We supply machine builders, who fit robot arms into their own loading and assembly cells.
We need a six-axis collaborative robot arm that they can bolt to a machine and run beside people.

1. Volume: 500 arms a year.
2. Payload 5 kg, with its centre of mass up to 50 mm ahead of the tool face. Reach 931 mm, from the shoulder (second) axis to the sixth axis.
3. Every axis turns at 180°/s. The elbow needs ±150° of joint travel, the other axes a full turn each way.
4. Repeatability ±0.05 mm at full reach and payload.
5. Mass no more than 21 kg, since two people lift it into place. The foot must stay within a 170 mm circle.
6. Our mounting plates have four M8 threads on a 134 mm circle. Two 6 mm pins stand on the same circle, opposite each other and midway between threads.
7. Tool face to ISO 9409-1-50-4-M6. Beside it we need a flush 8-pole M8 socket giving 24 V, 1 A. It must stay live in an emergency stop, so that a gripper keeps its hold.
8. The arm runs from our separate controller. This gives 48 V for the motors, 200 W on average and 24 A in short peaks, a second 48 V supply that no stop switches off, two 48 V safety lines and an RS-485 pair.
9. The arm must hold its position in a stop or a power cut, and must notice contact with a person and stop, within the limits of ISO/TS 15066.
10. Protection to IP54. No cable may run outside the arm.
11. A fitter must be able to exchange any joint at the customer's site, even one that no longer turns and has no power.

# The design

**What the joints must carry**

1. **Worst pose.** The arm is level and stretched. The links are 425 and 383 mm, and the wrist adds 123 mm, which makes the 931 mm reach. With the tool turned outward, the load stands √(123² + 150²) = 194 mm from J4, so 1.00 m from J2. With estimated link masses, each taken at its furthest:
   - J2: payload 5 × 9.81 × 1.00 = 49 N m. The arm itself adds (8.1 × 0.21 + 3.8 × 0.64 + 1.6 × 0.82 + 1.6 × 0.93 + 0.6 × 0.96) × 9.81 = 74 N m. Total 123 N m.
   - J3: about 54 N m, by the same sum from the elbow.
   - J4: (5 × 0.194 + 1.6 × 0.12 + 0.6 × 0.15) × 9.81 = 12.3 N m.
   - J5: (5 × 0.15 + 0.6 × 0.085) × 9.81 = 8 N m.
   - J1 and J6 mainly accelerate the load when the arm stands upright on its base.

**An arm that folds past itself**

2. **Forearm beside the upper arm.** J2, J3 and J4 are parallel, and the forearm runs 147 mm to one side. In one plane, tubes of 85 and 80 mm folded to 150° would overlap until 41.25 / tan 15° = 154 mm from the elbow. Side by side they pass with 147 − 42.5 − 40 = 64.5 mm between them.

3. **Two joint sizes.** J1 to J3 share a 120 mm size, J4 to J6 an 80 mm one. With one large size throughout, gear, motor and brake add about 1.56 kg at each wrist joint. J2 would then carry 1.56 × 9.81 × (0.81 + 0.81 + 0.93) = 39 N m more, or 162 N m against a gear rated at 130. The small joint can't serve as the elbow: 54 N m against 14. J3 is larger than it needs to be, in exchange for sharing its gear, motor and brake with J1 and J2.

**Torque without backlash**

4. **Strain wave gears, 101:1.** One arcminute of play in a planetary gear is 0.00029 × 931 = 0.27 mm at the tool, five times the repeatability target. A strain wave gear avoids that play and leaves a hollow centre. The motor runs at 30 × 101 = 3,030 rpm, under its 3,300.

5. **Motor and brake round the same axis.** I assume 70% gear efficiency.
   - J2 lasting: 123 / (101 × 0.7) = 1.74 N m against 1.8. Peak: 200 / 70.7 = 2.8 against 4.5.
   - J4 lasting: 12.3 / 70.7 = 0.17 N m against 0.4. Peak: 36 / 70.7 = 0.5 against 1.1.
   - The brakes hold 2 × 101 = 202 N m and 0.4 × 101 = 40 N m at the outputs.

6. **Two encoders a joint.** One 19-bit count at the output is 2π × 931 / 524,288 = 0.011 mm at full reach. On the motor it is 101 times finer, so the position loop uses that one. The output encoder gives the absolute angle within one turn and the gear's wind-up, which, with the motor current, reveals contact.

**Getting a dead joint out**

7. **Radial screws under rubber bands.** Axial flange screws would be shorter work to machine, but they hide behind the joint, and some may only be reached by turning it. Instead each output flange of J2 to J5 is a spigot in the neighbouring link, held by sixteen M4 or twelve M3 screws from outside. At peak torque a screw takes 200 / (0.054 × 16) = 231 N, or 36 / (0.034 × 12) = 88 N in the wrist. The tubes join the same way.

8. **A slanted cap seam.** The casting must rise above its branch, while the sockets under the drive board's rim need to be reached from the side. A 25° seam does both. A level seam at the height of the branch would bury the sockets.

**Power and signals through turning joints**

9. **Harness in a hollow shaft.** Passages of 18 and 8 mm, 1 mm narrower in the grommet at one end, take harnesses of up to 6 and 3.5 mm. They have loose cores and no jacket, so the cores can wind round each other. Slip rings would allow endless turning, but nobody asks for that, and they add contacts in every power and signal line.

10. **A drive board under each cap.** The harness runs from board to board, so motor and encoder leads stay inside their joint. Three poles each way share the 24 A peak at 8 A each, under their nominal 8.5 A. Their heating is to be tested, since a plug carries less per pole when many are loaded. A branch behind a 7 A fuse feeds the wrist.

11. **Stops.** The drives ramp down first. Then either safety line alone closes every brake, and the motor drive is cut 60 ms later, so the motors hold until the brakes do. The supply that no stop switches off feeds the tool board, which makes the 24 V.

**Making 500 a year**

- Joint housings and elbow: A356, gravity die cast over sand cores, machined and powder coated. In the base joint housing the cored room is 111 mm wide behind a 93 mm branch mouth, so a solid core couldn't be drawn through it. One H6 bore in each housing centres gear and motor.
- Tubes: 6061-T6, turned from thick extruded tube with their spigots. Welded ends would soften the T6 metal and still need turning.
- Base and tool flange: 6061-T6, turned and milled. Output flanges and tool hub: 7075-T6, for their threads and thin rims.
- Motor shafts: 42CrMo4, with a hardened seal track and ground seats.
- Caps: PC-ABS, moulded and painted, 1,500 of each size a year.
- Seals and bands: moulded NBR. Gaskets: die-cut foam.
- Bought: gears with crossed roller bearings, frameless motors, brakes, encoders, bearings, shaft seals, connectors and screws.

**Assembly and exchange**

1. Build the motor in its carrier, then lower motor and gear into the warmed housing.
2. Screw through the gear into the housing's ledge. Insert the wave generator from the output side and tighten crosswise while the motor turns slowly.
3. Fit output flange, cable tube, seam seal, brake, encoders and board. Thread the harness, finish its second plug and test the joint.
4. Feed harness and spigot into the next link, tighten the radial screws and stretch the band over them.
5. Screw J1 on from under the base, then join tubes, elbow and wrist.
6. Plug the last harness into the tool flange's board and screw the flange on. Then plug and tie the other harnesses and close the caps.

To exchange J2 to J5, first prop or sling the arm beyond the joint, since the radial screws carry it. Then open the caps, cut the ties and unplug the harnesses, roll the bands aside and undo the radial screws at both ends. J6 comes off at J5's coupling, after the tool flange.

**Check against the brief**

1. 500 a year: processes chosen for it. Cost: not costed.
2. Reach: met, 931 mm. Payload: static torque is within the gear ratings by calculation at J3 to J5. J2's 123 of 130 N m rests on estimated masses, and must be worked out again from weighed links before release. The tilting load on the output bearings is to be tested. J2 has only 3% of lasting motor torque in hand, so its temperature is to be tested.
3. Speed: the motors' rated speed is enough, 3,030 of 3,300 rpm, but reaching it under full load is to be tested. Travel: met at the joints, ±165° at the elbow and ±360° elsewhere.
4. Repeatability: to be tested.
5. Mass: missed, about 23 kg against 21. Before release J3 must give up the shared gear, motor and brake for lighter ones that suit its 54 N m, and base and castings must lose what is then still over 21 kg, by weights to be worked out. The model still has the shared parts in J3 and the unlightened base and castings. Foot: met, 149 mm.
6. Mounting plate: met, with four M8 bolts, a 6 mm hole and a 6 mm slot on 134 mm.
7. Tool face: met, with four M6 threads on 50 mm, a 31.5 mm recess and a 63 mm spigot. The 8-pole M8 socket sits flush. Socket output during a stop: not shown. Its 24 W and up to 6 × 4.3 W for the drive boards make 50 W until the stop cuts the boards' gate supplies, on a supply planned for 48 V × 1 A. The boards must draw less until then, or the buyer be asked for more current; then it is to be tested.
8. Supply: the base socket has poles for all the controller's lines. J2 alone takes an estimated 22 A at peak torque and full speed, so the controller must plan joint moves within 24 A. The 200 W average is to be tested.
9. Holding: met by brake torque, 202 N m against 123 at J2 and 40 against 12.3 at J4. Stop timing and contact limits: to be tested. At 180°/s and full reach the limits are missed: the payload moves at 3.14 × 1.00 = 3.1 m/s and carries ½ × 5 × 3.14² = 25 J, where ISO/TS 15066 allows a chest about 1.6 J. So the buyer's controller needs a safety-rated speed limit that slows the arm beside people to what contact tests allow, and no arm is released without it; running faster takes a scanner in the cell.
10. No outside cable: met, as the harness runs inside from base socket to tool socket. IP54: to be tested.
11. Exchange: met for J2 to J6 in place. J1 needs the arm unbolted from its plate.

Weak spots that stay open until the buyer, whose controller must guard them, has agreed:
- There are no end stops. The controller alone counts the joints' turns and protects the harness from overtwisting, and the harness's life is to be tested. Before release the joints need stops, or the buyer must show that the count outlasts a power cut.
- Folded to 165°, J4's axis is 113 mm from J2's. Its 40 mm radius can then meet the shoulder cap, which rises 90.5 mm above J2. J5's housing is centred only 147 − 123 = 24 mm from the upper arm's plane, so the wrist can strike the upper arm too when the elbow is folded. The controller must block those poses, and any that strike the mounting surface. A hand in the gap would be crushed before the parts touch, so the controller also needs safety-rated limits on speed and force, which must hold the squeeze to what ISO/TS 15066 allows a hand. They shut out any pose that fails this in tests, and no arm is released before those tests are done.

design.py (build123d, millimetres) builds the pieces and their assembly, and ends with product, the parts list, where each made piece names the folder of its shop programs. Its other words: bodies: what moves as one, the first standing still; joins: how the copies of a body hold; joints: a tree, each at 0 in the pose drawn; couples: gears, screws, belts and cables; cables: drawn only; order: each copy with the way it comes from, and how far; show: about six seconds of the product at work; stands: false if it is held, hung or bolted down; mounted: what a wall, door or bench holds; yearly: how many are made in a year; spec: the ratings, loads, sizes and flows of such a product; drives: what moves each axis; tools: tool points with their payload; tolerances: datums, sizes and fits that matter, by piece. Part 1 of 3:

FILE: design.py
"""Six-axis collaborative arm: 5 kg payload, 931 mm reach, three large and three small strain wave joints."""

from functools import cache
from math import asin, cos, degrees, dist, radians, sin, sqrt, tan
from types import SimpleNamespace

from build123d import *


# ---------------------------------------------------------------- links and pose
SHOULDER_HEIGHT, UPPER_ARM, FOREARM = 178, 425, 383
POSE = dict(J1=15, J2=44.5, J3=90, J4=45.5, J5=20, J6=-90)
BASE_TURN = 2

# ---------------------------------------------------------------- the two joint sizes
# A joint's pieces share its origin: the crossing of the housing's T, +Z to the cap, +X along the branch.
# Names that end in _r are radii, _z are heights, _t thicknesses; a pair is (from, to).
LARGE = SimpleNamespace(
    name="Large", r=60, face_z=-75, branch=76, rim_z=37, lid_top_z=90.5, lid_edge=7, panel=64, pillar_r=51,
    wall=4, cap_t=2.5, gear_r=55, ledge_z=(-24, -17), pad=44,
    flange_top_z=-65, floor_z=-78, spigot=11, relief_r=33, relief_z=-73,
    spline_r=42.5, spline_z=(-67, -57), spline_holes_r=38.5, spline_screws=16, gear_screw=4, spline_screw=25, spline_head_z=-76,
    cup_r=31.2, race_r=42, race_z=(-56, -36), roller=3.5, out_seal=(4, 4), hat_t=3,
    housing_screws=12, housing_screw=40, shield_t=4, boss_r=26, boss_z=-45, in_seal=(20, 5),
    stator_r=35, stator_z=(-26, 15), stack_z=(-20, 10), gap_r=22, carrier_r=39, carrier_top_z=26,
    bearing=(15, 21, 7, 17), tube_bearing=(10, 13.5, 4, 11),  # radii of bore and outside, width, radius of the inner ring
    front_bearing_z=-37, rotor_seat_r=16, lead=3.5, lead_slot=10,
    end_r=14, flat=13, shaft_bore_r=11.5, cam_z=(-66, -54), circlip=(13.3, 1.5, 17),  # DIN 471
    tube_r=11, tube_bore_r=9, brake_r=34, brake_t=14, brake_holes_r=29.5, brake_screw=30,
    encoder_r=22, encoder_t=3.5, ring_gauge=1, window=36, post_y=29.5, pillars=(80, 17),
    board_r=55, board_hole_r=14.5, harness=6, riser=(37, -30), plug_r=46, ribbon_r=49,
    centre_at=270, loop=0, loop_rise=0, fan=9,  # the centre harness: where it heads, how far it then turns and sinks; the cores' way from tie to plug
    notch_at=324, notch_r=36, notch=24,  # the neighbour's plug comes up through this notch in the board
    link_plug=(21.7, 20, 7.4), latch=3.1, motor_plug=(28.5, 13, 24),  # across, along, high
    peg=3, pegs=(-5.35, 5.35), peg_at=1.7,  # Molex Micro-Fit socket, from the middle of the mated pair
    motor_pins=(7.49, 3.18, 3, 2), motor_pin=1.8,  # Molex Sabre: pitches and counts
)
SMALL = SimpleNamespace(
    name="Small", r=40, face_z=-63, branch=60, rim_z=28, lid_top_z=70.5, lid_edge=5.5, panel=40, pillar_r=32,
    wall=3.5, cap_t=2, gear_r=35, ledge_z=(-20, -11), pad=None,
    flange_top_z=-54.5, floor_z=-65.5, spigot=9, relief_r=18.5, relief_z=-59.5,
    spline_r=25, spline_z=(-56, -50), spline_holes_r=22, spline_screws=8, gear_screw=3, spline_screw=16, spline_head_z=-62,
    cup_r=17.3, race_r=24.5, race_z=(-49, -34), roller=2.5, out_seal=(3, 3), hat_t=2.5,
    housing_screws=8, housing_screw=35, shield_t=4, boss_r=15.5, boss_z=-38, in_seal=(12, 4),
    stator_r=25, stator_z=(-20, 8), stack_z=(-14, 2), gap_r=15, carrier_r=27.5, carrier_top_z=17,
    bearing=(8.5, 13, 5, 10), tube_bearing=(5, 7.5, 4, 5.8),  # radii of bore and outside, width, radius of the inner ring
    front_bearing_z=-32, rotor_seat_r=9.5, lead=2, lead_slot=8,
    end_r=8, flat=7.4, shaft_bore_r=6.5, cam_z=(-55.5, -47), circlip=(7.6, 1, 10),  # DIN 471
    tube_r=6, tube_bore_r=4, brake_r=23, brake_t=11, brake_holes_r=19.5, brake_screw=25,
    encoder_r=15, encoder_t=3, ring_gauge=0.5, window=24, post_y=None, pillars=(55, 16),
    board_r=36, board_hole_r=7.5, harness=3.5, riser=(22.5, -22.5), plug_r=31, ribbon_r=31,
    centre_at=150, loop=180, loop_rise=5, fan=6,
    notch_at=320, notch_r=25.5, notch=12,
    link_plug=(11, 21.5, 7.3), latch=2.2, motor_plug=(12.7, 6, 17),  # across, along, high
    peg=1.7, pegs=(-3.75, 3.75), peg_at=0,  # Molex Nano-Fit socket, from the middle of the mated pair
    motor_pins=(3, 0, 3, 1), motor_pin=1,  # Molex Micro-Fit: pitches and counts
)
SLANT = 25  # of the seam between housing and cap
SEAM, TOOL_SEAM, BASE_SEAM = 2, 4, 8  # gap at an output; at the tool flange; at the base
SLIP, GLUE, JOURNAL = 0.02, 0.02, 0.005  # off or on a radius: slip fit, bonded seat, a bearing's tight seat
PILOT, SPIGOT_SLIP, FREE = 0.005, 0.01, 0.1  # off the radius: seats that centre the gear, spigots between links, rims that centre nothing
LEAD_IN, EDGE = 0.5, 0.3  # chamfers
SPIGOT_WALL, STOP_T, SPLINE_RIM = 7.5, 3, 3  # wall of a spigot with radial screws; the ledge that an output flange stops on; its rim round the circular spline
DOWEL, STACK_PIN = (3, 10), (3, 16)  # they clock a flange in its link, and the motor in its housing
DOWEL_ROOM, DOWEL_SLOT, HEAD_ROOM = 0.5, 2, 0.5  # over a dowel, and along its slot; on the diameter of a screw's head
FLAT_GAP, BEARING_DROP = 0.05, 0.6  # for the retainer on the motor shaft's flats; between the cable tube's shoulder and its bearing
SHIELD_SCREW, SHIELD_SCREWS, SPRING_ROOM, SPRING_FREE = (3, 8), 4, 1.5, 2.8  # they shut the motor against its wave spring
PILLAR_START, PILLAR_AF, STUD = 60, 5.5, 6  # three M3 pillars
GASKET_T, LIGHT_T, SQUEEZE, LIGHT_SQUEEZE = 2, 3, 0.6, 0.3  # closed-cell foam; soft silicone
SEAL_GRIP, BAND_STRETCH = 0.65, 0.01  # rubber rings are moulded under size: mm of the radius, and its share
LIP, LIP_RISE, LIP_T, LIP_BEND = 2.5, 1.5, 0.9, 0.4  # a seam seal's lip: its reach, its rise, its edge, and how far the housing bends it
LIP_IN = 2  # it is moulded so far inside the housing's outside; stretched on and bent, it runs 1 mm inside
BORE_RING, BORE_RING_T, BORE_RING_AT, BORE_GROOVE, BORE_TRACK = 1.5, 1, 0.8, 0.6, 0.1  # seal between cable tube and motor shaft
BORE_RING_FREE = 0.15  # so much further the ring springs out when it is free
CAP_DRAFT = 0.7
BEAD, BEAD_HEIGHT = (1.6, 1.7, 0.3), 3  # round the cap's slanted rim: how far it stands out at its edge, crest and top
SKIRT, SKIRT_PLAY = 2.5, (0.35, 0.2)  # the bead reaches so far over the housing, with this play at its edge and its root
NOTCH, NOTCH_FLOOR, PANEL_DEPTH = 7.5, 2.5, 0.4  # screw notches and badge panel of the lid
WRIST_LIDS = 0, 120, 0  # a lid fits on its three pillars three ways; J5's is turned by one
SLEEVE_HOLE, LIGHT_HOLE, BOARD_HOLE = 6.6, 6.5, 3.2  # for the pillars
BRACKET_T, BRACKET_WALL, BRACKET_PILOT, BOARD_T = 5, 1.5, 5, 1.6
PAD_T, PAD_SQUEEZE = 1.5, 0.3  # gap pad under the large board's bridges
BRAKE_HUB, BRAKE_HUB_FLAT, BRAKE_HUB_T, DISC_PLAY = 3, 1.5, 5, 0.05  # the hub's corners and flats over the shaft's radius
HEAD_T, HEAD_SIZE, HEAD_CORNER, HEAD_PITCH, READ_GAP, RING_HUB = 3, (10, 16), 2.5, 10, 0.5, 4  # encoder read heads and rings
MOTOR_PLUG_AT, MOTOR_LEAD_AT, SENSOR_PLUG_AT, BRAKE_LEAD_AT = 90, 102, 120, 240  # degrees round the board
THERMISTOR = (2, 6)  # bonded to the end turns, beside the motor's leads
HEADS_AT, RIBBONS_AT, RIBBON_LOOP_AT = (120, 240), (160, 208), 143  # motor and output encoder
BRAKE_PLUG, RIBBON_PLUG, SENSOR_PLUG = (6, 4.5, 8), (8, 3, 6), (4, 3, 6)
TIE_WIDTH, TIE_T, TIE_HOLE, NOTCH_CORNER = 1.8, 0.8, 2.2, 2  # cable ties, and the corners of a board's notch
CUFF, CUFF_LENGTH, CUFF_CLEAR = 8, 4, 1  # a silicone cuff grips the harness under each tie, and lifts it clear of the board's edges
PITCH = {2: 0.4, 3: 0.5, 4: 0.7, 5: 0.8, 6: 1, 10: 0.75, 24: 1.5}  # M10 and M24 are the sockets' fine threads
CLEAR = {2: 2.4, 3: 3.4, 4: 4.5, 5: 5.5, 8: 9}
CAP_HEAD = {2: (3.8, 1.5), 3: (5.5, 2.5), 4: (7, 3), 5: (8.5, 4), 8: (13, 6)}  # ISO 4762: head, key
SUNK_HEAD = {3: (6.72, 2), 4: (8.96, 2.5)}  # ISO 10642: head, key

for s in (LARGE, SMALL):
    s.end_z = s.face_z + SEAM
    s.branch_r = s.r - 0.1
    s.room_r = s.r - s.wall
    s.seat_r = s.pillar_r + (s.gear_screw + 4.6) / 2  # spot face under the pillars
    s.ledge_r = s.carrier_r + 1
    s.flange_r = s.gear_r - 1
    s.mouth_r, s.dowel_r = s.flange_r - SPIGOT_WALL, s.flange_r - SPIGOT_WALL / 2
    s.ring_t, s.tip_z = s.spigot + STOP_T, s.face_z - s.spigot
    s.dowel_z = s.tip_z - STOP_T + DOWEL_ROOM
    s.shield_z = s.race_z[1] + s.hat_t
    s.carrier_z = s.shield_z + s.shield_t
    s.rear_bearing_z = s.stator_z[1] + 1
    s.shaft_z = s.cam_z[0] - s.circlip[1] - 1.5
    s.bore_ring_z, s.track_r = s.shaft_z + BORE_RING_AT, s.shaft_bore_r + BORE_TRACK
    s.lead_r = s.stator_r - s.lead / 2 - 0.5
    s.thermistor_at = MOTOR_LEAD_AT + degrees((s.lead + THERMISTOR[0] + 0.4) / 2 / s.lead_r)
    s.brake_top_z = s.carrier_top_z + s.brake_t
    s.motor_ring_z = s.brake_top_z + s.ring_gauge
    s.shaft_top_z = s.motor_ring_z + s.encoder_t - 1.5
    s.bracket_z = s.motor_ring_z + s.encoder_t + READ_GAP
    s.bracket_top_z = s.bracket_z + BRACKET_T
    s.bracket_r, s.pilot_r, s.pilot_z = s.carrier_r - BRACKET_WALL, s.carrier_r - 2 * BRACKET_WALL, s.carrier_top_z - BRACKET_PILOT
    s.output_ring_z = s.bracket_top_z + READ_GAP
    s.tube_top_z, s.tube_seat_r = s.output_ring_z + s.encoder_t, s.tube_bearing[0]
    s.head_r, s.head_screw_r = s.encoder_r + 1, s.encoder_r + 3
    s.board_z = s.ledge_z[1] + s.pillars[0]
    s.post_z = s.board_z - PAD_T + PAD_SQUEEZE
    s.lid_z = s.board_z + BOARD_T + s.pillars[1]
    s.light_z = s.lid_z - LIGHT_T + LIGHT_SQUEEZE
    s.cap_rim_z = s.rim_z + (GASKET_T - SQUEEZE) / cos(radians(SLANT))
    s.cap_low_z = s.cap_rim_z - s.r * tan(radians(SLANT))
    s.lid_r = round(s.r - (s.light_z - s.cap_low_z) * tan(radians(CAP_DRAFT)), 1)
    s.window_r = s.pillar_r - 6.5
    s.light_r = s.window_r - 0.5
    s.bend = 3.2 * s.harness
    s.plug_y = CUFF_LENGTH + s.fan + s.link_plug[1] / 2

# ---------------------------------------------------------------- base
BASE_R, BASE_FOOT, BASE_CONE, BASE_BLEND, BASE_BORE_R = 74.5, 41, 85, 15, 52
BASE_FACE = SHOULDER_HEIGHT + LARGE.face_z
BOLT_R, BOLT_SEAT, RECESS_R, RECESS_AT, RECESS_FLARE = 67, 26, 8, 68.2, 10  # four M8 bolts
BASE_DOWEL, BASE_DOWEL_DEPTH, BASE_SLOT = 6, 8, 2
BASE_SPIGOT_R, FLANGE_SCREWS_R, FLANGE_SCREWS, FLANGE_SCREW, FLANGE_DOWEL = 44, 48, 12, (4, 25), (4, 12)  # J1 is screwed on from under the base
COVER_R, COVER_T, COVER_DEPTH, COVER_SCREWS_R, COVER_START, COVER_THREAD = 61, 2, 4.5, 57.5, 22.5, 8
COVER_GASKET_R = 55
INLET_Z, INLET_THREAD, INLET_LENGTH, INLET_POCKET, INLET_FLOOR = 21, 24, 20, 36, 70  # flush push-pull socket on an M24 x 1.5 thread
CLIP_R, CLIP_PILLAR, CLIP_REACH, CLIP_T, CLIP_WIDTH = 48, 60, 9, 1.5, 8  # the harness's clamp hangs on a pillar
CLIP_Z = BASE_FACE - LARGE.ring_t - CLIP_PILLAR

# ---------------------------------------------------------------- tubes and elbow
ARM_JOINT = SimpleNamespace(r=LARGE.branch_r, at=78, band=11, fit_r=54, screw=(4, 12), screws=16)
ELBOW_JOINT = SimpleNamespace(r=52, at=79, band=11, fit_r=46, screw=(4, 12), screws=12)
WRIST_JOINT = SimpleNamespace(r=40, at=65, band=9, fit_r=36, screw=(3, 10), screws=12)
BAND_RECESS, BAND_PLAY, BAND_RIM, SPIGOT, SUNK = 1, 0.1, 1, 13, 0.2
# J2 to J5 sit in their links as the tubes do, so a joint comes off from outside even if it won't turn; a flush band lies over the screws
for s, like in ((LARGE, ARM_JOINT), (SMALL, WRIST_JOINT)):
    s.coupling = SimpleNamespace(r=like.r, band=like.band, inset=BAND_RIM + like.band / 2, fit_r=s.flange_r, screw=like.screw, screws=like.screws)
UPPER_TUBE_R, UPPER_FLARE, FORE_FLARE, FLARE_RIM, FLARE_ROOT = 42.5, 18, 14, 3, 4
UPPER_BORE_R, FORE_BORE_R = 39, 35.5
ELBOW_FACE, ELBOW_WALL, ELBOW_FULL = 72, 4.5, 0.05

# ---------------------------------------------------------------- tool flange, ISO 9409-1-50-4-M6
TOOL_FACE_Z, TOOL_SPIGOT_R, TOOL_SPIGOT, TOOL_EDGE = -100, 31.5, 6, 4
TOOL_RECESS_R, TOOL_RECESS, TOOL_BOLTS_R, TOOL_THREAD, TOOL_DOWEL, TOOL_DOWEL_DEPTH = 15.75, 6.2, 25, 8, 6, 7
TOOL_RIM_Z, TOOL_FLOOR_Z = SMALL.end_z - TOOL_SEAM, -85  # the flange is a cup, which comes off its hub with the board
HUB_Z, HUB_BOSS_R, HUB_BORE, HUB_SLOT = -71.5, 16, 12, 7  # the hub is J6's output flange
HUB_SCREWS_R, HUB_SCREW, HUB_THREAD, HUB_COUNTERBORE = 11, (5, 12), 10, (9, 5.2)
O_RING, O_RING_Z, O_RING_GROOVE = (65, 1.5), -68, (1.2, 2.2)  # bore and cord; depth under the cup's bore, and width
TOOL_SPACER, TOOL_BOARD_R, TOOL_BOARD_HOLE_R, TOOL_SCREW_THREAD = 3, 33.4, 16.5, 6.5
TOOL_SCREWS_AT = (29, 30), (29, 150), (22, 260)  # radius and angle; the third stands inside the harness's loop
TOOL_BOARD_Z = TOOL_FLOOR_Z + TOOL_SPACER
OUTLET_Z, OUTLET_THREAD, OUTLET_LENGTH, OUTLET_POCKET, OUTLET_FLOOR = -79, 10, 10, 18, 38  # flush M8 socket on an M10 x 0.75 thread
TOOL_PLUG, TOOL_LATCH, TOOL_PLUG_AT = (11, 19, 4.8), 2.2, (25, 312)
TOOL_HARNESS, TOOL_CUFF, TOOL_BEND, LOOP_R, TOOL_TIE_AT = 2.5, 4.5, 9, 28, 272  # the harness lies in a loop round the hub's boss
TOOL_PEG, TOOL_PEGS, TOOL_PEG_AT = 1.7, (-3.75, 3.75), 1.2  # the pegs of its Nano-Fit socket
TOOL_IO_PLUG, TOOL_IO_LATCH, TOOL_IO_AT = (10, 6, 3), 0.8, (23.5, 52)  # its mouth looks along the ring, with the plug's length free before it
TOOL_IO_LEAD, TOOL_IO_BEND = 2.2, 7.5  # the M8 socket's eight cores

ON_FLOOR, HANGING = (Align.CENTER, Align.CENTER, Align.MIN), (Align.CENTER, Align.CENTER, Align.MAX)


# ---------------------------------------------------------------- helpers
def polar(r, angle):
    return r * cos(radians(angle)), r * sin(radians(angle))


def circle_of(r, count, start=0):
    return [polar(r, start + 360 * k / count) for k in range(count)]


def chamfered(points):
    """A closed outline; a point with a third value is a corner chamfered by so much."""
    out = []
    for before, point, after in zip(points[-1:] + points, points, points[1:] + points):
        here = point[:2]
        if len(point) == 2:
            out.append(here)
        else:
            out += [tuple(a + (b - a) * point[2] / dist(here, other[:2]) for a, b in zip(here, other)) for other in (before, after)]
    return out


def section(points):
    """The half section (r, z) of a round piece, ready to revolve about Z."""
    return Plane.XZ * Face(Wire.make_polygon(chamfered(points)))


def ring(inner, outer, low, high, edge=0):
    return [(r, z, edge) if edge else (r, z) for r, z in ((inner, low), (outer, low), (outer, high), (inner, high))]


def turned(points):
    with BuildPart() as part:
        revolve(section(points), Axis.Z)
    return part.part


def holes(plane, points, d, depth):
    """Holes into the piece in hand, from a plane whose normal points out of it."""
    with Locations(plane), Locations(*points):
        Cylinder(d / 2, depth, align=HANGING, mode=Mode.SUBTRACT)


def tap_drill(d, depth):
    """Diameter and depth of the hole under a thread."""
    return d - PITCH[d], depth + 2 * PITCH[d]


def tapped(plane, points, d, depth):
    holes(plane, points, d, depth)
    holes(plane, points, *tap_drill(d, depth))


def reamed(plane, points, d, depth):
    holes(plane, points, d, depth)
    holes(plane, points, d - 0.2, depth + 1)


def turn(angle):
    return Rot(0, 0, angle)


def up(z):
    return Plane.XY.offset(z)


def down(z):
    return Plane(origin=(0, 0, z), x_dir=(1, 0, 0), z_dir=(0, 0, -1))


def across(x):
    """The plane square to a branch or tube; its own X is the piece's Z."""
    return Plane(origin=(x, 0, 0), x_dir=(0, 0, 1), z_dir=(1, 0, 0))


def slanted(z):
    return Plane(origin=(0, 0, z), x_dir=(cos(radians(SLANT)), 0, sin(radians(SLANT))), z_dir=(-sin(radians(SLANT)), 0, cos(radians(SLANT))))


def radial(plane, r, count):
    """Planes round an axis, each looking outward at radius r."""
    return [Plane(plane.location * Rot(0, 0, 360 * (k + 0.5) / count) * across(r).location) for k in range(count)]


def spline_holes(s):
    return circle_of(s.spline_holes_r, s.spline_screws)


def housing_holes(s):
    return circle_of(s.pillar_r, s.housing_screws, 180 / s.housing_screws)


def pillar_holes(s):
    return circle_of(s.pillar_r, 3, PILLAR_START)


def brake_holes(s):
    return circle_of(s.brake_holes_r, 3, PILLAR_START)


def shield_holes(s):
    return circle_of(s.carrier_r + 3, SHIELD_SCREWS, 180 / SHIELD_SCREWS)


def through_stack(s, low, high, screw=None, pin=STACK_PIN[0] + 2 * FREE):
    """The gear's screws come from its output side, through bearing, flexspline, shield and carrier, into the housing's ledge. The pin stands in the shield."""
    holes(up(high), housing_holes(s), screw or CLEAR[s.gear_screw], high - low)
    if pin:
        holes(up(high), [(s.pillar_r, 0)], pin, high - low)


def blend(part, radius, *corners):
    """Rounds the edges of a turned piece at these corners (r, z) of its section."""
    fillet([e for e in part.edges().filter_by(GeomType.CIRCLE) if any(dist((e.radius, e.arc_center.Z), corner) < 0.01 for corner in corners)], radius)


def head_holes(s, angle):
    (x, y), (dx, dy) = polar(s.head_screw_r, angle), polar(HEAD_PITCH / 2, angle + 90)
    return [(x + dx, y + dy), (x - dx, y - dy)]


def sunk_holes(joint, plane):
    """Countersunk holes in the outer part of a tube joint."""
    d, seat = joint.screw[0], joint.r - BAND_RECESS
    head = SUNK_HEAD[d][0] + 2 * SUNK
    with Locations(*radial(plane, seat + 0.1, joint.screws)):
        Cylinder(CLEAR[d] / 2, seat - joint.fit_r + 0.6, align=HANGING, mode=Mode.SUBTRACT)
        Cone(d / 2, head / 2 + 0.1, (head - d) / 2 + 0.1, align=HANGING, mode=Mode.SUBTRACT)


def radial_threads(joint, plane):
    with Locations(*radial(plane, joint.fit_r, joint.screws)):
        Cylinder(joint.screw[0] / 2, SPIGOT_WALL + 3, align=HANGING, mode=Mode.SUBTRACT)


def mouth_cut(plane, r, depth):
    """A bore with its lead-in, into the piece in hand."""
    with Locations(plane):
        Cylinder(r, depth, align=HANGING, mode=Mode.SUBTRACT)
        Cone(r, r + LEAD_IN, LEAD_IN, align=HANGING, mode=Mode.SUBTRACT)


def collar_cut(plane, r, depth):
    """Turns the end of the piece in hand down to r."""
    add(plane * turned(ring(r, r + 6, -depth, 1)), mode=Mode.SUBTRACT)


def coupling_seat(s, plane):
    """The end of a link that takes an output flange: its bore, the hole for its dowel, the band's groove and the screws' countersinks."""
    joint = s.coupling
    mouth_cut(plane, joint.fit_r, s.spigot)
    holes(plane.offset(-s.spigot), [(s.dowel_r, 0)], DOWEL[0] + 2 * FREE, STOP_T)
    add(plane * turned(ring(joint.r - BAND_RECESS, s.r + 1, -BAND_RIM - joint.band, -BAND_RIM)), mode=Mode.SUBTRACT)
    sunk_holes(joint, plane.offset(-joint.inset))


# ---------------------------------------------------------------- joint housings
def housing_skin(s, branch, stock=0):
    with BuildPart() as skin:
        with Locations(up(s.end_z - stock)):
            Cylinder(s.r, 3 * s.r + 2 * stock, align=ON_FLOOR)
        split(bisect_by=slanted(s.rim_z + stock), keep=Keep.BOTTOM)
        with Locations(across(0)):
            Cylinder(s.branch_r, branch + stock, align=ON_FLOOR, rotation=(0, 0, 180))
    return skin.part


def housing_room(s, stock=0):
    """The cored room above the ledge and in the branch; the wall round the gear stands in the branch."""
    floor, back = s.ledge_z[1] + 1, s.branch - s.ring_t
    with BuildPart() as room:
        with Locations(across(0)):
            Cylinder(s.room_r - 0.5, back, align=ON_FLOOR)
        with Locations(up(floor)):
            Cylinder(s.r - 0.3, 2 * s.r, align=HANGING, mode=Mode.SUBTRACT)
        if s.pad:  # a pad fills the slit between that wall and the branch's ring
            with Locations(up(1 - s.pad)):
                Box(3 * s.r, s.pad, s.r, align=HANGING, mode=Mode.SUBTRACT)
        with Locations(up(floor)):
            Cylinder(s.room_r, 2 * s.r + stock, align=ON_FLOOR, rotation=(0, 0, 180))
    return room.part


def housing(s, branch, mouth_r):
    with BuildPart() as part:
        add(housing_skin(s, branch))
        add(housing_room(s), mode=Mode.SUBTRACT)
        mouth_cut(down(s.end_z), s.gear_r, s.ledge_z[0] - s.end_z)
        holes(up(s.ledge_z[1] + 1), [(0, 0)], 2 * s.ledge_r, s.ledge_z[1] + 1 - s.ledge_z[0])
        holes(up(s.ledge_z[1] + 1), [(0, 0)], 2 * s.seat_r, 1)
        through_stack(s, *s.ledge_z, screw=s.gear_screw)
        holes(up(s.ledge_z[1]), pillar_holes(s), 3, s.ledge_z[1] - s.ledge_z[0])
        mouth_cut(across(branch), mouth_r, branch - s.branch + s.ring_t)
    return part.part


def flanged_housing(s):
    """A housing whose branch takes the output flange of a neighbouring joint."""
    with BuildPart() as part:
        add(housing(s, s.branch, s.mouth_r))
        coupling_seat(s, across(s.branch))
    return part.part


def make_base_joint_housing():
    return flanged_housing(LARGE)


def make_wrist_housing():
    return flanged_housing(SMALL)


def make_arm_joint_housing():
    joint = ARM_JOINT
    with BuildPart() as part:
        add(housing(LARGE, joint.at, joint.fit_r))
        collar_cut(across(joint.at), joint.r - BAND_RECESS, joint.band)
        sunk_holes(joint, across(joint.at - joint.band / 2))
    return part.part


WRIST_SHOULDER = WRIST_JOINT.at - WRIST_JOINT.band
WRIST_MOUTH_R = WRIST_JOINT.fit_r - SPIGOT_WALL


def make_forearm_joint_housing():
    joint, tip = WRIST_JOINT, WRIST_SHOULDER + SPIGOT
    with BuildPart() as part:
        add(housing(SMALL, tip, WRIST_MOUTH_R))
        r = joint.fit_r - SPIGOT_SLIP
        add(across(tip) * turned([(r - LEAD_IN, 0), (r, -LEAD_IN), (r, -SPIGOT), (r + 6, -SPIGOT), (r + 6, 0)]), mode=Mode.SUBTRACT)
        radial_threads(joint, across(joint.at - joint.band / 2))
    return part.part


# ---------------------------------------------------------------- elbow
ELBOW_RINGS = ELBOW_JOINT.at - SPIGOT - 1, ELBOW_FACE - LARGE.ring_t  # x and z at which the bend meets its two end rings


def elbow_bend(wall=0):
    """From the J3 ring (+Z) to the forearm ring (+X), lofted through circles that span the bend's inner and outer line."""
    big, small, (x, z) = LARGE.r, ELBOW_JOINT.r, ELBOW_RINGS
    circles = []
    for angle in range(0, 91, 10):
        c, n = cos(radians(angle)), sin(radians(angle))
        full = 1 + ELBOW_FULL * (2 * c * n) ** 2
        inner, outer = Vector(x - (x - big) * c, 0, z - (z - small) * n), Vector(x - (x + big) * c * full, 0, z - (z + small) * n * full)
        plane = Plane(origin=(inner + outer) / 2, x_dir=inner - outer, z_dir=(inner - outer).cross(Vector(0, 1, 0)))
        circles.append(Face(Wire.make_circle((inner - outer).length / 2 - wall, plane)))
    with BuildPart() as bend:
        loft(circles)
    return bend.part


def make_elbow():
    joint, (x, z) = ELBOW_JOINT, ELBOW_RINGS
    with BuildPart() as flange_ring:
        revolve(section(ring(LARGE.mouth_r, LARGE.r, z, ELBOW_FACE)), Axis.Z)
        coupling_seat(LARGE, up(ELBOW_FACE))
    with BuildPart() as tube_ring:
        revolve(section([(joint.fit_r, x), (joint.r, x), (joint.r, joint.at), (joint.fit_r, joint.at, LEAD_IN)]), Axis.Z)
        collar_cut(up(joint.at), joint.r - BAND_RECESS, joint.band)
        sunk_holes(joint, up(joint.at - joint.band / 2))
    with BuildPart() as part:
        add(elbow_bend())
        add(elbow_bend(ELBOW_WALL), mode=Mode.SUBTRACT)
        add([flange_ring.part, across(0) * tube_ring.part])
    return part.part


# ---------------------------------------------------------------- tubes; Z runs along them, from the joint before
def flared_end(joint, tube_r, bore_r, flare):
    """From the bore round the spigot and up the flare to the tube's outside."""
    tip, r = joint.at - SPIGOT, joint.fit_r - SPIGOT_SLIP
    inside = joint.fit_r - SPIGOT_WALL
    return [(bore_r, joint.at + flare - FLARE_RIM), (inside, joint.at + FLARE_RIM), (inside, tip, LEAD_IN), (r, tip, LEAD_IN), (r, joint.at),
            (joint.r, joint.at, EDGE), (joint.r, joint.at + FLARE_RIM), (tube_r, joint.at + flare)]


def upper_tube_section():
    end = flared_end(ARM_JOINT, UPPER_TUBE_R, UPPER_BORE_R, UPPER_FLARE)
    return end + [(r, UPPER_ARM - z, *edge) for r, z, *edge in reversed(end)]


def forearm_tube_section():
    joint = WRIST_JOINT
    tip, band = FOREARM - WRIST_SHOULDER, FOREARM - joint.at
    return flared_end(ELBOW_JOINT, joint.r, FORE_BORE_R, FORE_FLARE) + [
        (joint.r, band, EDGE), (joint.r - BAND_RECESS, band), (joint.r - BAND_RECESS, tip), (joint.fit_r, tip, LEAD_IN),
        (joint.fit_r, tip - SPIGOT - 1), (FORE_BORE_R, tip - SPIGOT - 2)]


def make_upper_tube():
    joint = ARM_JOINT
    root, screws = joint.at + UPPER_FLARE, joint.at - joint.band / 2
    with BuildPart() as part:
        revolve(section(upper_tube_section()), Axis.Z)
        blend(part, FLARE_ROOT, (UPPER_TUBE_R, root), (UPPER_TUBE_R, UPPER_ARM - root))
        radial_threads(joint, up(screws))
        radial_threads(joint, up(UPPER_ARM - screws))
    return part.part


def make_forearm_tube():
    with BuildPart() as part:
        revolve(section(forearm_tube_section()), Axis.Z)
        blend(part, FLARE_ROOT, (WRIST_JOINT.r, ELBOW_JOINT.at + FORE_FLARE))
        radial_threads(ELBOW_JOINT, up(ELBOW_JOINT.at - ELBOW_JOINT.band / 2))
        sunk_holes(WRIST_JOINT, up(FOREARM - WRIST_JOINT.at + WRIST_JOINT.band / 2))
    return part.part


def band_section(joint):
    return ring((joint.r - BAND_RECESS) * (1 - BAND_STRETCH), joint.r, BAND_PLAY - joint.band / 2, joint.band / 2 - BAND_PLAY)


def make_arm_band():
    return turned(band_section(ARM_JOINT))


def make_elbow_band():
    return turned(band_section(ELBOW_JOINT))


def make_wrist_band():
    return turned(band_section(WRIST_JOINT))


# ---------------------------------------------------------------- base
def base_section():
    s, shoulder, step = LARGE, BASE_FACE + SEAM - BASE_SEAM, COVER_DEPTH + GASKET_T - SQUEEZE
    return [(COVER_R + 0.2, 0, EDGE), (BASE_R, 0, LEAD_IN), (BASE_R, BASE_FOOT), (s.r, BASE_CONE), (s.r, shoulder, LEAD_IN), (s.flange_r, shoulder),
            (s.flange_r, BASE_FACE, EDGE), (BASE_SPIGOT_R, BASE_FACE, LEAD_IN), (BASE_SPIGOT_R, BASE_FACE - s.ring_t), (BASE_BORE_R, BASE_FACE - s.ring_t),
            (BASE_BORE_R, step), (COVER_GASKET_R, step), (COVER_GASKET_R, COVER_DEPTH), (COVER_R + 0.2, COVER_DEPTH)]


BOLTS, COVER_SCREWS = circle_of(BOLT_R, 4, 45), circle_of(COVER_SCREWS_R, 4, COVER_START)
FLANGE_HOLES = circle_of(FLANGE_SCREWS_R, FLANGE_SCREWS, 180 / FLANGE_SCREWS)
BASE_BLENDS = (BASE_R, BASE_FOOT), (LARGE.r, BASE_CONE)


def make_base():
    with BuildPart() as part:
        revolve(section(base_section()), Axis.Z)
        blend(part, BASE_BLEND, *BASE_BLENDS)
        with BuildSketch() as recess:
            Circle(RECESS_R)
            side, out = polar(RECESS_R, 90 + RECESS_FLARE), polar(2 * RECESS_R, RECESS_FLARE)
            far = (side[0] + out[0], side[1] + out[1])
            Polygon((side[0], -side[1]), (far[0], -far[1]), far, side, align=None)
        with BuildSketch(up(BOLT_SEAT)):
            with PolarLocations(RECESS_AT, 4, 45):
                add(recess.sketch)
        extrude(amount=BASE_FACE, mode=Mode.SUBTRACT)
        holes(up(BOLT_SEAT), BOLTS, CLEAR[8], BOLT_SEAT)
        holes(up(BASE_FACE), FLANGE_HOLES, CLEAR[FLANGE_SCREW[0]], LARGE.ring_t)
        reamed(up(BASE_FACE), [(FLANGE_SCREWS_R, 0)], FLANGE_DOWEL[0], FLANGE_DOWEL[1] / 2)
        holes(up(BASE_FACE), [(-CLIP_R, 0)], 3, LARGE.ring_t)
        reamed(down(0), [(0, BOLT_R)], BASE_DOWEL, BASE_DOWEL_DEPTH)
        with BuildSketch():
            with Locations((0, BOLT_R)):
                SlotCenterToCenter(BASE_SLOT, BASE_DOWEL, rotation=90)
        extrude(amount=BASE_DOWEL_DEPTH, mode=Mode.SUBTRACT)
        tapped(down(COVER_DEPTH), [(x, -y) for x, y in COVER_SCREWS], 3, COVER_THREAD)
        holes(across(BASE_R), [(INLET_Z, 0)], INLET_POCKET, BASE_R - INLET_FLOOR)
        holes(across(INLET_FLOOR), [(INLET_Z, 0)], INLET_THREAD, INLET_FLOOR - BASE_BORE_R + 2)
    return part.part


def make_base_cover():
    with BuildPart() as part:
        Cylinder(COVER_R, COVER_T, align=ON_FLOOR)
        holes(up(COVER_T), COVER_SCREWS, CLEAR[3], COVER_T)
    return part.part


def make_base_gasket():
    return turned(ring(BASE_BORE_R, COVER_GASKET_R, 0, GASKET_T))


# ---------------------------------------------------------------- tool flange; +X is the side of its dowel hole and socket
TOOL_BOLTS, TOOL_SCREWS, HUB_SCREWS = circle_of(TOOL_BOLTS_R, 4, 45), [polar(r, angle) for r, angle in TOOL_SCREWS_AT], circle_of(HUB_SCREWS_R, 4, 45)
HUB_R, HUB_SEAT_Z = SMALL.flange_r - SLIP, TOOL_FACE_Z + TOOL_RECESS + HUB_COUNTERBORE[1]
TOOL_BLEND = SMALL.r, TOOL_FACE_Z + TOOL_SPIGOT
TOOL_PLUG_PLACES = [turn(angle) * Pos(r, 0, BOARD_T) for r, angle in (TOOL_PLUG_AT, TOOL_IO_AT)]
TOOL_LANE = turn(TOOL_TIE_AT) * Pos(LOOP_R, -CUFF_LENGTH / 2, BOARD_T)


def tool_hub_section():
    s, groove_r, half = SMALL, SMALL.flange_r - O_RING_GROOVE[0], O_RING_GROOVE[1] / 2
    return [(s.tube_seat_r, s.floor_z), (HUB_BORE / 2, s.floor_z), (HUB_BORE / 2, TOOL_FLOOR_Z, EDGE), (HUB_BOSS_R, TOOL_FLOOR_Z, EDGE), (HUB_BOSS_R, HUB_Z), (HUB_R, HUB_Z, LEAD_IN),
            (HUB_R, O_RING_Z - half), (groove_r, O_RING_Z - half), (groove_r, O_RING_Z + half), (HUB_R, O_RING_Z + half), *flange_back(s, HUB_R), *spline_seat(s)]


def make_tool_hub():
    s = SMALL
    with BuildPart() as part:
        revolve(section(tool_hub_section()), Axis.Z)
        spline_bores(s, HUB_Z)
        tapped(down(TOOL_FLOOR_Z), HUB_SCREWS, HUB_SCREW[0], HUB_THREAD)
        reamed(down(TOOL_FLOOR_Z), [(HUB_SCREWS_R, 0)], DOWEL[0], DOWEL[1] / 2)
        with Locations(up(TOOL_FLOOR_Z)):  # the harness leaves through this slot
            Box(HUB_BOSS_R, HUB_SLOT, HUB_Z - TOOL_FLOOR_Z, align=(Align.MAX, Align.CENTER, Align.MIN), mode=Mode.SUBTRACT)
    return part.part


def tool_flange_section():
    s, step = SMALL, TOOL_FACE_Z + TOOL_SPIGOT
    return [(0, TOOL_FACE_Z + TOOL_RECESS), (TOOL_RECESS_R, TOOL_FACE_Z + TOOL_RECESS), (TOOL_RECESS_R, TOOL_FACE_Z, LEAD_IN), (TOOL_SPIGOT_R, TOOL_FACE_Z, 1),
            (TOOL_SPIGOT_R, step), TOOL_BLEND, (s.r, TOOL_RIM_Z, LEAD_IN), (s.flange_r, TOOL_RIM_Z, 1), (s.flange_r, TOOL_FLOOR_Z), (0, TOOL_FLOOR_Z)]


def make_tool_flange():
    s = SMALL
    with BuildPart() as part:
        revolve(section(tool_flange_section()), Axis.Z)
        blend(part, TOOL_EDGE, TOOL_BLEND)
        tapped(down(TOOL_FACE_Z), TOOL_BOLTS, 6, TOOL_THREAD)
        reamed(down(TOOL_FACE_Z), [(TOOL_BOLTS_R, 0)], TOOL_DOWEL, TOOL_DOWEL_DEPTH)
        holes(down(TOOL_FACE_Z + TOOL_RECESS), HUB_SCREWS, *HUB_COUNTERBORE)
        holes(up(TOOL_FLOOR_Z), HUB_SCREWS, CLEAR[HUB_SCREW[0]], TOOL_FLOOR_Z - HUB_SEAT_Z)
        with BuildSketch(up(TOOL_FLOOR_Z)):  # the cup's bore centres it, so the hub's dowel only clocks it, in a slot
            with Locations((HUB_SCREWS_R, 0)):
                SlotCenterToCenter(DOWEL_SLOT, DOWEL[0] + SLIP)
        extrude(amount=-DOWEL[1] / 2 - DOWEL_ROOM, mode=Mode.SUBTRACT)
        tapped(up(TOOL_FLOOR_Z), TOOL_SCREWS, 3, TOOL_SCREW_THREAD)
        holes(across(s.r), [(OUTLET_Z, 0)], OUTLET_POCKET, s.r - OUTLET_FLOOR)
        holes(across(OUTLET_FLOOR), [(OUTLET_Z, 0)], OUTLET_THREAD, OUTLET_FLOOR - s.flange_r + 1)
    return part.part


def tie_place(lane):
    """A lane is the place where a harness enters its cuff, along Y."""
    return lane * Pos(0, CUFF_LENGTH / 2, 0)


def tie_holes(lane, cuff):
    return [tuple((tie_place(lane) * Pos(side * (cuff + TIE_T) / 2, 0, 0)).position)[:2] for side in (1, -1)]


TOOL_TIE_HOLES = tie_holes(TOOL_LANE, TOOL_CUFF)


def make_tool_board():
    with BuildPart() as part:
        with BuildSketch():
            Circle(TOOL_BOARD_R)
            Circle(TOOL_BOARD_HOLE_R, mode=Mode.SUBTRACT)
            with Locations((OUTLET_FLOOR - OUTLET_LENGTH - 1.5, 0)):  # round the socket
                RectangleRounded(OUTLET_LENGTH + 2, OUTLET_THREAD + 3, 1.5, align=(Align.MIN, Align.CENTER), mode=Mode.SUBTRACT)
        extrude(amount=BOARD_T)
        holes(up(BOARD_T), TOOL_SCREWS, BOARD_HOLE, BOARD_T)
        holes(up(BOARD_T), TOOL_TIE_HOLES, TIE_HOLE, BOARD_T)
        holes(TOOL_PLUG_PLACES[0], [(x, TOOL_PEG_AT) for x in TOOL_PEGS], TOOL_PEG, BOARD_T)
    return part.part


# ---------------------------------------------------------------- made pieces inside a joint
def spline_seat(s):
    """The gear's side of an output flange: the pilot of the circular spline, room for the wave generator, and the cable tube's seat."""
    return [(s.spline_r, s.flange_top_z, EDGE), (s.spline_r, s.spline_z[0]), (s.relief_r, s.spline_z[0]), (s.relief_r, s.relief_z), (s.tube_seat_r, s.relief_z, EDGE)]


def flange_back(s, r):
    """Behind the seam seal, a flange tapers to its rim round the spline."""
    return [(r, s.end_z + 2), (s.spline_r + SPLINE_RIM, s.flange_top_z)]


def spline_bores(s, low):
    """For the screws that hold a flange to the gear, from its face at low."""
    holes(down(low), spline_holes(s), CLEAR[s.gear_screw], s.spline_z[0] - low)
    holes(down(low), spline_holes(s), CAP_HEAD[s.gear_screw][0] + HEAD_ROOM, s.spline_head_z - low)


def output_flange_section(s):
    r = s.flange_r - SPIGOT_SLIP
    return [(s.tube_seat_r, s.floor_z, EDGE), (s.mouth_r, s.floor_z), (s.mouth_r, s.tip_z, LEAD_IN), (r, s.tip_z, LEAD_IN), *flange_back(s, r), *spline_seat(s)]


def output_flange(s):
    """Its spigot stops on the link's ledge, and countersunk screws in closed holes take torque and bending both ways."""
    with BuildPart() as part:
        revolve(section(output_flange_section(s)), Axis.Z)
        spline_bores(s, s.floor_z)
        radial_threads(s.coupling, up(s.face_z - s.coupling.inset))
        reamed(down(s.tip_z), [(s.dowel_r, 0)], DOWEL[0], s.dowel_z + DOWEL[1] - s.tip_z)
    return part.part


def base_output_flange_section():
    s, r = LARGE, BASE_SPIGOT_R - SPIGOT_SLIP
    return [(s.tube_seat_r, s.floor_z, EDGE), (r, s.floor_z, LEAD_IN), (r, s.face_z), (s.flange_r, s.face_z, EDGE), (s.flange_r, s.flange_top_z, LEAD_IN), *spline_seat(s)]


def make_base_output_flange():
    s = LARGE
    with BuildPart() as part:
        revolve(section(base_output_flange_section()), Axis.Z)
        spline_bores(s, s.floor_z)
        holes(up(s.flange_top_z), FLANGE_HOLES, FLANGE_SCREW[0], s.flange_top_z - s.face_z)
        with BuildSketch(up(s.face_z)):  # the spigot centres it, so the base's dowel stands in a radial slot
            with Locations((FLANGE_SCREWS_R, 0)):
                SlotCenterToCenter(DOWEL_SLOT, FLANGE_DOWEL[0] + SLIP)
        extrude(amount=FLANGE_DOWEL[1] / 2 + DOWEL_ROOM, mode=Mode.SUBTRACT)
    return part.part


def bore_groove(s):
    """For the ring that keeps the gear's grease from creeping up between tube and shaft to the encoders."""
    low, high, r = s.bore_ring_z, s.bore_ring_z + BORE_RING + 0.1, s.tube_r - BORE_GROOVE
    return [(s.tube_r, low), (r, low), (r, high), (s.tube_r, high)]


def cable_tube_section(s):
    """Bonded into the output flange; its far end runs in the encoder bracket's bearing, which its shoulder keeps off the motor shaft."""
    low, high, seat, journal, neck = s.floor_z, s.tube_top_z, s.tube_seat_r - GLUE, s.tube_seat_r - JOURNAL, s.bracket_z - BEARING_DROP
    return [(s.tube_bore_r, low, EDGE), (seat, low, EDGE), (seat, s.relief_z), (s.tube_r, s.relief_z), *bore_groove(s), (s.tube_r, neck, EDGE),
            (journal, neck), (journal, high, EDGE), (s.tube_bore_r, high, EDGE)]


def front_shield_section(s):
    r, pilot, web, seal_z = s.gear_r - PILOT, s.stator_r - PILOT, s.bearing[3] + 1, s.boss_z + s.in_seal[1]
    return [(s.in_seal[0], s.boss_z, LEAD_IN), (s.boss_r, s.boss_z, LEAD_IN), (s.boss_r, s.shield_z), (r, s.shield_z, LEAD_IN), (r, s.carrier_z, LEAD_IN),
            (pilot, s.carrier_z), (pilot, s.carrier_z + 2, LEAD_IN), (s.bearing[1], s.carrier_z + 2, LEAD_IN), (s.bearing[1], s.front_bearing_z),
            (web, s.front_bearing_z), (web, seal_z), (s.in_seal[0], seal_z)]


def front_shield(s):
    d = SHIELD_SCREW[0]
    with BuildPart() as part:
        revolve(section(front_shield_section(s)), Axis.Z)
        through_stack(s, s.shield_z, s.carrier_z, pin=STACK_PIN[0])
        with Locations(*from_below(shield_holes(s), s.shield_z)):
            CounterSinkHole(CLEAR[d] / 2, SUNK_HEAD[d][0] / 2 + SUNK, s.shield_t, 90)
    return part.part


def spring_floor_z(s):
    return s.rear_bearing_z + s.bearing[2] + SPRING_ROOM


def motor_carrier_section(s):
    r, floor, web, pilot, step = s.gear_r - FREE, spring_floor_z(s), s.bearing[3] + 1, s.pilot_r - SPIGOT_SLIP, s.pilot_z - 1
    return [(s.stator_r, s.carrier_z, LEAD_IN), (r, s.carrier_z, LEAD_IN), (r, s.ledge_z[0], LEAD_IN), (s.carrier_r, s.ledge_z[0]), (s.carrier_r, step, LEAD_IN), (pilot, step),
            (pilot, s.carrier_top_z, LEAD_IN), (web, s.carrier_top_z, EDGE), (web, floor), (s.bearing[1], floor), (s.bearing[1], s.rear_bearing_z, LEAD_IN),
            (s.stator_r - 1.5, s.rear_bearing_z), (s.stator_r - 1.5, s.stator_z[1]), (s.stator_r, s.stator_z[1])]


def lead_slot_z(s):
    return s.stator_z[1] - 1


def motor_carrier(s):
    with BuildPart() as part:
        revolve(section(motor_carrier_section(s)), Axis.Z)
        through_stack(s, s.carrier_z, s.ledge_z[0])
        holes(up(s.ledge_z[0]), shield_holes(s), SHIELD_SCREW[0], s.ledge_z[0] - s.carrier_z)
        holes(up(s.carrier_top_z), brake_holes(s), 3, s.carrier_top_z - s.rear_bearing_z)
        with BuildSketch(up(lead_slot_z(s))):  # the stator's leads leave its end face through this slot, and stand inside the ledge's bore
            with PolarLocations(s.lead_r + s.lead_slot / 2, 1, MOTOR_LEAD_AT):
                SlotCenterToCenter(s.lead_slot, s.lead_slot)
        extrude(amount=s.carrier_top_z, mode=Mode.SUBTRACT)
    return part.part


def motor_shaft_section(s):
    end, journal, seat, top = s.end_r - GLUE / 2, s.bearing[0] + JOURNAL, s.rotor_seat_r - GLUE, s.shaft_top_z
    groove, collar, collar_z = s.cam_z[0] - s.circlip[1] - 0.1, s.bearing[3], s.front_bearing_z + s.bearing[2]
    track_z = s.bore_ring_z + BORE_RING + 1
    return [(s.shaft_bore_r, track_z + BORE_TRACK), (s.track_r, track_z), (s.track_r, s.shaft_z, EDGE), (end, s.shaft_z, EDGE), (end, groove), (s.circlip[0], groove), (s.circlip[0], s.cam_z[0]), (end, s.cam_z[0]),
            (end, s.cam_z[1]), (journal, s.cam_z[1], 0.2), (journal, collar_z), (collar, collar_z), (collar, s.stack_z[0]), (seat, s.stack_z[0]),
            (seat, s.rear_bearing_z, EDGE), (journal, s.rear_bearing_z), (journal, s.carrier_top_z + 1, 0.2), (end, s.carrier_top_z + 1), (end, top, EDGE), (s.shaft_bore_r, top)]


def shaft_flats(s):
    """From and to, for the wave generator and for brake hub and encoder ring."""
    return (s.shaft_z, s.cam_z[1]), (s.carrier_top_z + 1, s.shaft_top_z)


def motor_shaft(s):
    with BuildPart() as part:
        revolve(section(motor_shaft_section(s)), Axis.Z)
        for low, high in shaft_flats(s):
            with Locations((s.flat, 0, low)):
                Box(3, 2 * s.end_r, high - low, align=(Align.MIN, Align.CENTER, Align.MIN), mode=Mode.SUBTRACT)
    return part.part


def encoder_bracket_section(s):
    """A lantern over the brake: centred on the motor carrier, seated on the brake's magnet, with the cable tube's bearing bonded into its plate."""
    r, top, seat, seat_z, step = s.bracket_r, s.bracket_top_z, s.tube_bearing[1] + GLUE / 2, s.bracket_z + s.tube_bearing[2], s.carrier_top_z + 1
    rim = [(r, s.post_z, EDGE), (s.post_y - 1, s.post_z, EDGE), (s.post_y - 1, top)] if s.post_y else [(r, top, EDGE)]
    return [(s.pilot_r, s.pilot_z, LEAD_IN), (r, s.pilot_z, EDGE), *rim, (seat - 0.8, top, EDGE), (seat - 0.8, seat_z), (seat, seat_z), (seat, s.bracket_z, EDGE),
            (s.encoder_r + 1, s.bracket_z), (s.encoder_r + 1, s.brake_top_z), (s.brake_r + FREE, s.brake_top_z), (s.brake_r + FREE, step, LEAD_IN), (s.pilot_r, step)]


def encoder_bracket(s):
    with BuildPart() as part:
        revolve(section(encoder_bracket_section(s)), Axis.Z)
        with BuildSketch(up(s.pilot_z)):  # windows for the leads leave three legs
            with PolarLocations(s.r / 2, 3):
                Rectangle(s.r, s.window)
        extrude(amount=s.bracket_z - s.pilot_z, mode=Mode.SUBTRACT)
        if s.post_y:  # what stays of the rim takes the heat from under the board's bridges
            with Locations((0, s.post_y, s.bracket_top_z)):
                Box(2 * s.r, 2 * s.r, s.r, align=(Align.CENTER, Align.MAX, Align.MIN), mode=Mode.SUBTRACT)
        for angle, z in zip(HEADS_AT, (s.bracket_z, s.bracket_top_z - HEAD_T)):  # the read heads lie flush, one in each face
            with BuildSketch(up(z)):
                with PolarLocations(s.head_r, 1, angle):
                    RectangleRounded(*(size + 2 * FREE for size in HEAD_SIZE), HEAD_CORNER)
            extrude(amount=HEAD_T, mode=Mode.SUBTRACT)
            holes(up(s.bracket_top_z), head_holes(s, angle), 2, BRACKET_T)
        holes(up(s.bracket_top_z), brake_holes(s), CLEAR[3], s.bracket_top_z - s.brake_top_z)
    return part.part

def board_outline(s):
    """A disc with a centre hole for one harness, and a notch in its rim for the other and its plug."""
    with BuildSketch() as outline:
        Circle(s.board_r)
        with PolarLocations(s.notch_r + s.r / 2, 1, s.notch_at):
            RectangleRounded(s.r, s.notch, NOTCH_CORNER, mode=Mode.SUBTRACT)
        Circle(s.board_hole_r, mode=Mode.SUBTRACT)
        if not s.loop_rise:  # a harness that bends straight to its cuff runs in a slot
            with PolarLocations(s.board_hole_r - 1, 1, s.centre_at):
                Circle(s.harness / 2 + 2 * CUFF_CLEAR, mode=Mode.SUBTRACT)
    return outline.sketch


def board_tie_holes(s):
    return [hole for lane in lanes(s).values() for hole in tie_holes(lane, CUFF)]


def drive_board(s):
    with BuildPart() as part:
        extrude(board_outline(s), BOARD_T)
        holes(up(BOARD_T), pillar_holes(s), BOARD_HOLE, BOARD_T)
        holes(up(BOARD_T), board_tie_holes(s), TIE_HOLE, BOARD_T)
        for socket in ("centre", "branch"):
            holes(plug_places(s)[socket], [(x, s.peg_at) for x in s.pegs], s.peg, BOARD_T)
        with Locations(plug_places(s)["motor"]), GridLocations(*s.motor_pins):
            Cylinder(s.motor_pin / 2, BOARD_T, align=HANGING, mode=Mode.SUBTRACT)
    return part.part


def seam_seal_section(s, seam):
    """A V-ring on the output flange, whose thin lip runs on the housing's end; z = 0 is its back."""
    r, rim, bore, body, tip = s.r - LIP_IN, s.r - SEAL_GRIP, s.flange_r - SEAL_GRIP, seam - 0.6, seam + LIP_BEND
    root = round(tip - LIP_T - LIP_RISE, 2)
    foot = [(rim, 0), (rim, root - 0.5), (r - LIP, root - 0.5)] if root else []  # it fills a wide seam
    return [(bore, 0), *foot, (r - LIP, root), (r, tip - LIP_T), (r, tip), (r - EDGE, tip), (r - EDGE - (tip - body) * LIP / LIP_RISE, body), (bore, body)]


# ---------------------------------------------------------------- caps
def cap_cone(s, wall, top_z):
    """The drafted body of the sleeve, or with a wall its inside."""
    r = lambda z: s.r - wall - (z - s.cap_low_z) * tan(radians(CAP_DRAFT))
    return section([(0, -5), (r(-5), -5), (r(top_z), top_z), (0, top_z)])


def oval_band(*rims):
    """A solid between ovals that lie parallel to the slanted seam; each is given by its radius as seen along Z, and its height."""
    ovals = [slanted(z) * Face(Wire([Edge.make_ellipse(r / cos(radians(SLANT)), r)])) for r, z in rims]
    with BuildPart() as band:
        loft(ovals, ruled=True)
    return band.part


def sleeve_body(s):
    with BuildPart() as body:
        revolve(cap_cone(s, 0, s.light_z), Axis.Z)
        split(bisect_by=slanted(s.cap_rim_z + BEAD_HEIGHT), keep=Keep.TOP)
        add(oval_band((s.r + BEAD[1], s.cap_rim_z), (s.r + BEAD[2], s.cap_rim_z + BEAD_HEIGHT)))
    return body.part


def sleeve_skirt(s):
    """It reaches over gasket and housing, and leads a push on the cap into the casting."""
    edge = s.rim_z - SKIRT
    with BuildPart() as skirt:
        add(oval_band((s.r + BEAD[0], edge), (s.r + BEAD[1], s.cap_rim_z)))
        add(oval_band((s.r + SKIRT_PLAY[0], edge), (s.r + SKIRT_PLAY[1], s.cap_rim_z)), mode=Mode.SUBTRACT)
    return skirt.part


def cap_sleeve(s):
    with BuildPart() as part:
        add(sleeve_body(s))
        revolve(cap_cone(s, s.cap_t, s.light_z - s.cap_t), Axis.Z, mode=Mode.SUBTRACT)
        add(sleeve_skirt(s))
        holes(up(s.light_z), [(0, 0)], 2 * s.window_r, s.cap_t)
        holes(up(s.light_z), pillar_holes(s), SLEEVE_HOLE, s.cap_t)
    return part.part


def lid_body(s, wall=0):
    with BuildPart() as body:
        with Locations(up(s.lid_z)):
            Cone(s.lid_r - wall, s.lid_r - wall - 0.2, s.lid_top_z - s.lid_z - wall, align=ON_FLOOR, rotation=(0, 0, 20))
        fillet(body.edges().sort_by(Axis.Z)[-1], s.lid_edge - wall)
    return body.part


def lid_notches(s, width, z, taper):
    with BuildPart() as notches:
        with BuildSketch(up(z)):
            with PolarLocations(s.pillar_r + 6, 3, PILLAR_START):
                SlotCenterToCenter(12, width)
        extrude(amount=12, taper=taper)
    return notches.part


def lid_outside(s):
    with BuildPart() as body:
        add(lid_body(s))
        add(lid_notches(s, NOTCH, s.lid_z + NOTCH_FLOOR, -2), mode=Mode.SUBTRACT)
        with BuildSketch(up(s.lid_top_z)):
            RectangleRounded(s.panel, s.panel, 1)
        extrude(amount=-PANEL_DEPTH, taper=30, mode=Mode.SUBTRACT)
    return body.part


def lid_room(s):
    with BuildPart() as room:
        add(lid_body(s, s.cap_t))
        add(lid_notches(s, NOTCH + 2 * s.cap_t - 1, s.lid_z - 1, -2), mode=Mode.SUBTRACT)
    return room.part


def cap_lid(s):
    with BuildPart() as part:
        add(lid_outside(s))
        add(lid_room(s), mode=Mode.SUBTRACT)
        holes(up(s.lid_z + NOTCH_FLOOR), pillar_holes(s), CLEAR[3], NOTCH_FLOOR)
    return part.part


def light_ring(s):
    """Translucent silicone: it seals the lid, and the board's status lamps shine out through it."""
    with BuildPart() as part:
        revolve(section(ring(s.light_r, s.lid_r, 0, LIGHT_T)), Axis.Z)
        holes(up(LIGHT_T), pillar_holes(s), LIGHT_HOLE, LIGHT_T)
    return part.part


def gasket_radii(s):
    return [(r / cos(radians(SLANT)), r) for r in (s.r - FREE, s.room_r)]


def cap_gasket(s):
    outer, inner = gasket_radii(s)
    with BuildPart() as part:
        with BuildSketch():
            Ellipse(*outer)
            Ellipse(*inner, mode=Mode.SUBTRACT)
        extrude(amount=GASKET_T)
    return part.part


# ---------------------------------------------------------------- the joints' pieces in both sizes
def make_large_output_flange():
    return output_flange(LARGE)


def make_small_output_flange():
    return output_flange(SMALL)


def make_large_cable_tube():
    return turned(cable_tube_section(LARGE))


def make_small_cable_tube():
    return turned(cable_tube_section(SMALL))


def make_large_front_shield():
    return front_shield(LARGE)


def make_small_front_shield():
    return front_shield(SMALL)


def make_large_motor_carrier():
    return motor_carrier(LARGE)


def make_small_motor_carrier():
    return motor_carrier(SMALL)


def make_large_motor_shaft():
    return motor_shaft(LARGE)


def make_small_motor_shaft():
    return motor_shaft(SMALL)


def make_large_encoder_bracket():
    return encoder_bracket(LARGE)


def make_small_encoder_bracket():
    return encoder_bracket(SMALL)


def make_large_drive_board():
    return drive_board(LARGE)


def make_small_drive_board():
    return drive_board(SMALL)


def make_large_cap_gasket():
    return cap_gasket(LARGE)


def make_small_cap_gasket():
    return cap_gasket(SMALL)


def make_large_cap_sleeve():
    return cap_sleeve(LARGE)


def make_small_cap_sleeve():
    return cap_sleeve(SMALL)


def make_large_light_ring():
    return light_ring(LARGE)


def make_small_light_ring():
    return light_ring(SMALL)


def make_large_cap_lid():
    return cap_lid(LARGE)


def make_small_cap_lid():
    return cap_lid(SMALL)


def make_large_seam_seal():
    return turned(seam_seal_section(LARGE, SEAM))


def make_small_seam_seal():
    return turned(seam_seal_section(SMALL, SEAM))


def make_base_seal():
    return turned(seam_seal_section(LARGE, BASE_SEAM))


def make_tool_seal():
    return turned(seam_seal_section(SMALL, TOOL_SEAM))


# ---------------------------------------------------------------- bought pieces
# Each gear is a hollow-shaft unit with its size's standard rims and hole circles: its maker centres and fixes both splines on the crossed roller bearing.
def circular_spline(s):
    with BuildPart() as part:
        revolve(section(ring(s.cup_r + 1.2, s.spline_r - PILOT, *s.spline_z, EDGE)), Axis.Z)
        holes(up(s.spline_z[1]), spline_holes(s), CLEAR[s.gear_screw], s.spline_z[1] - s.spline_z[0])
    return part.part
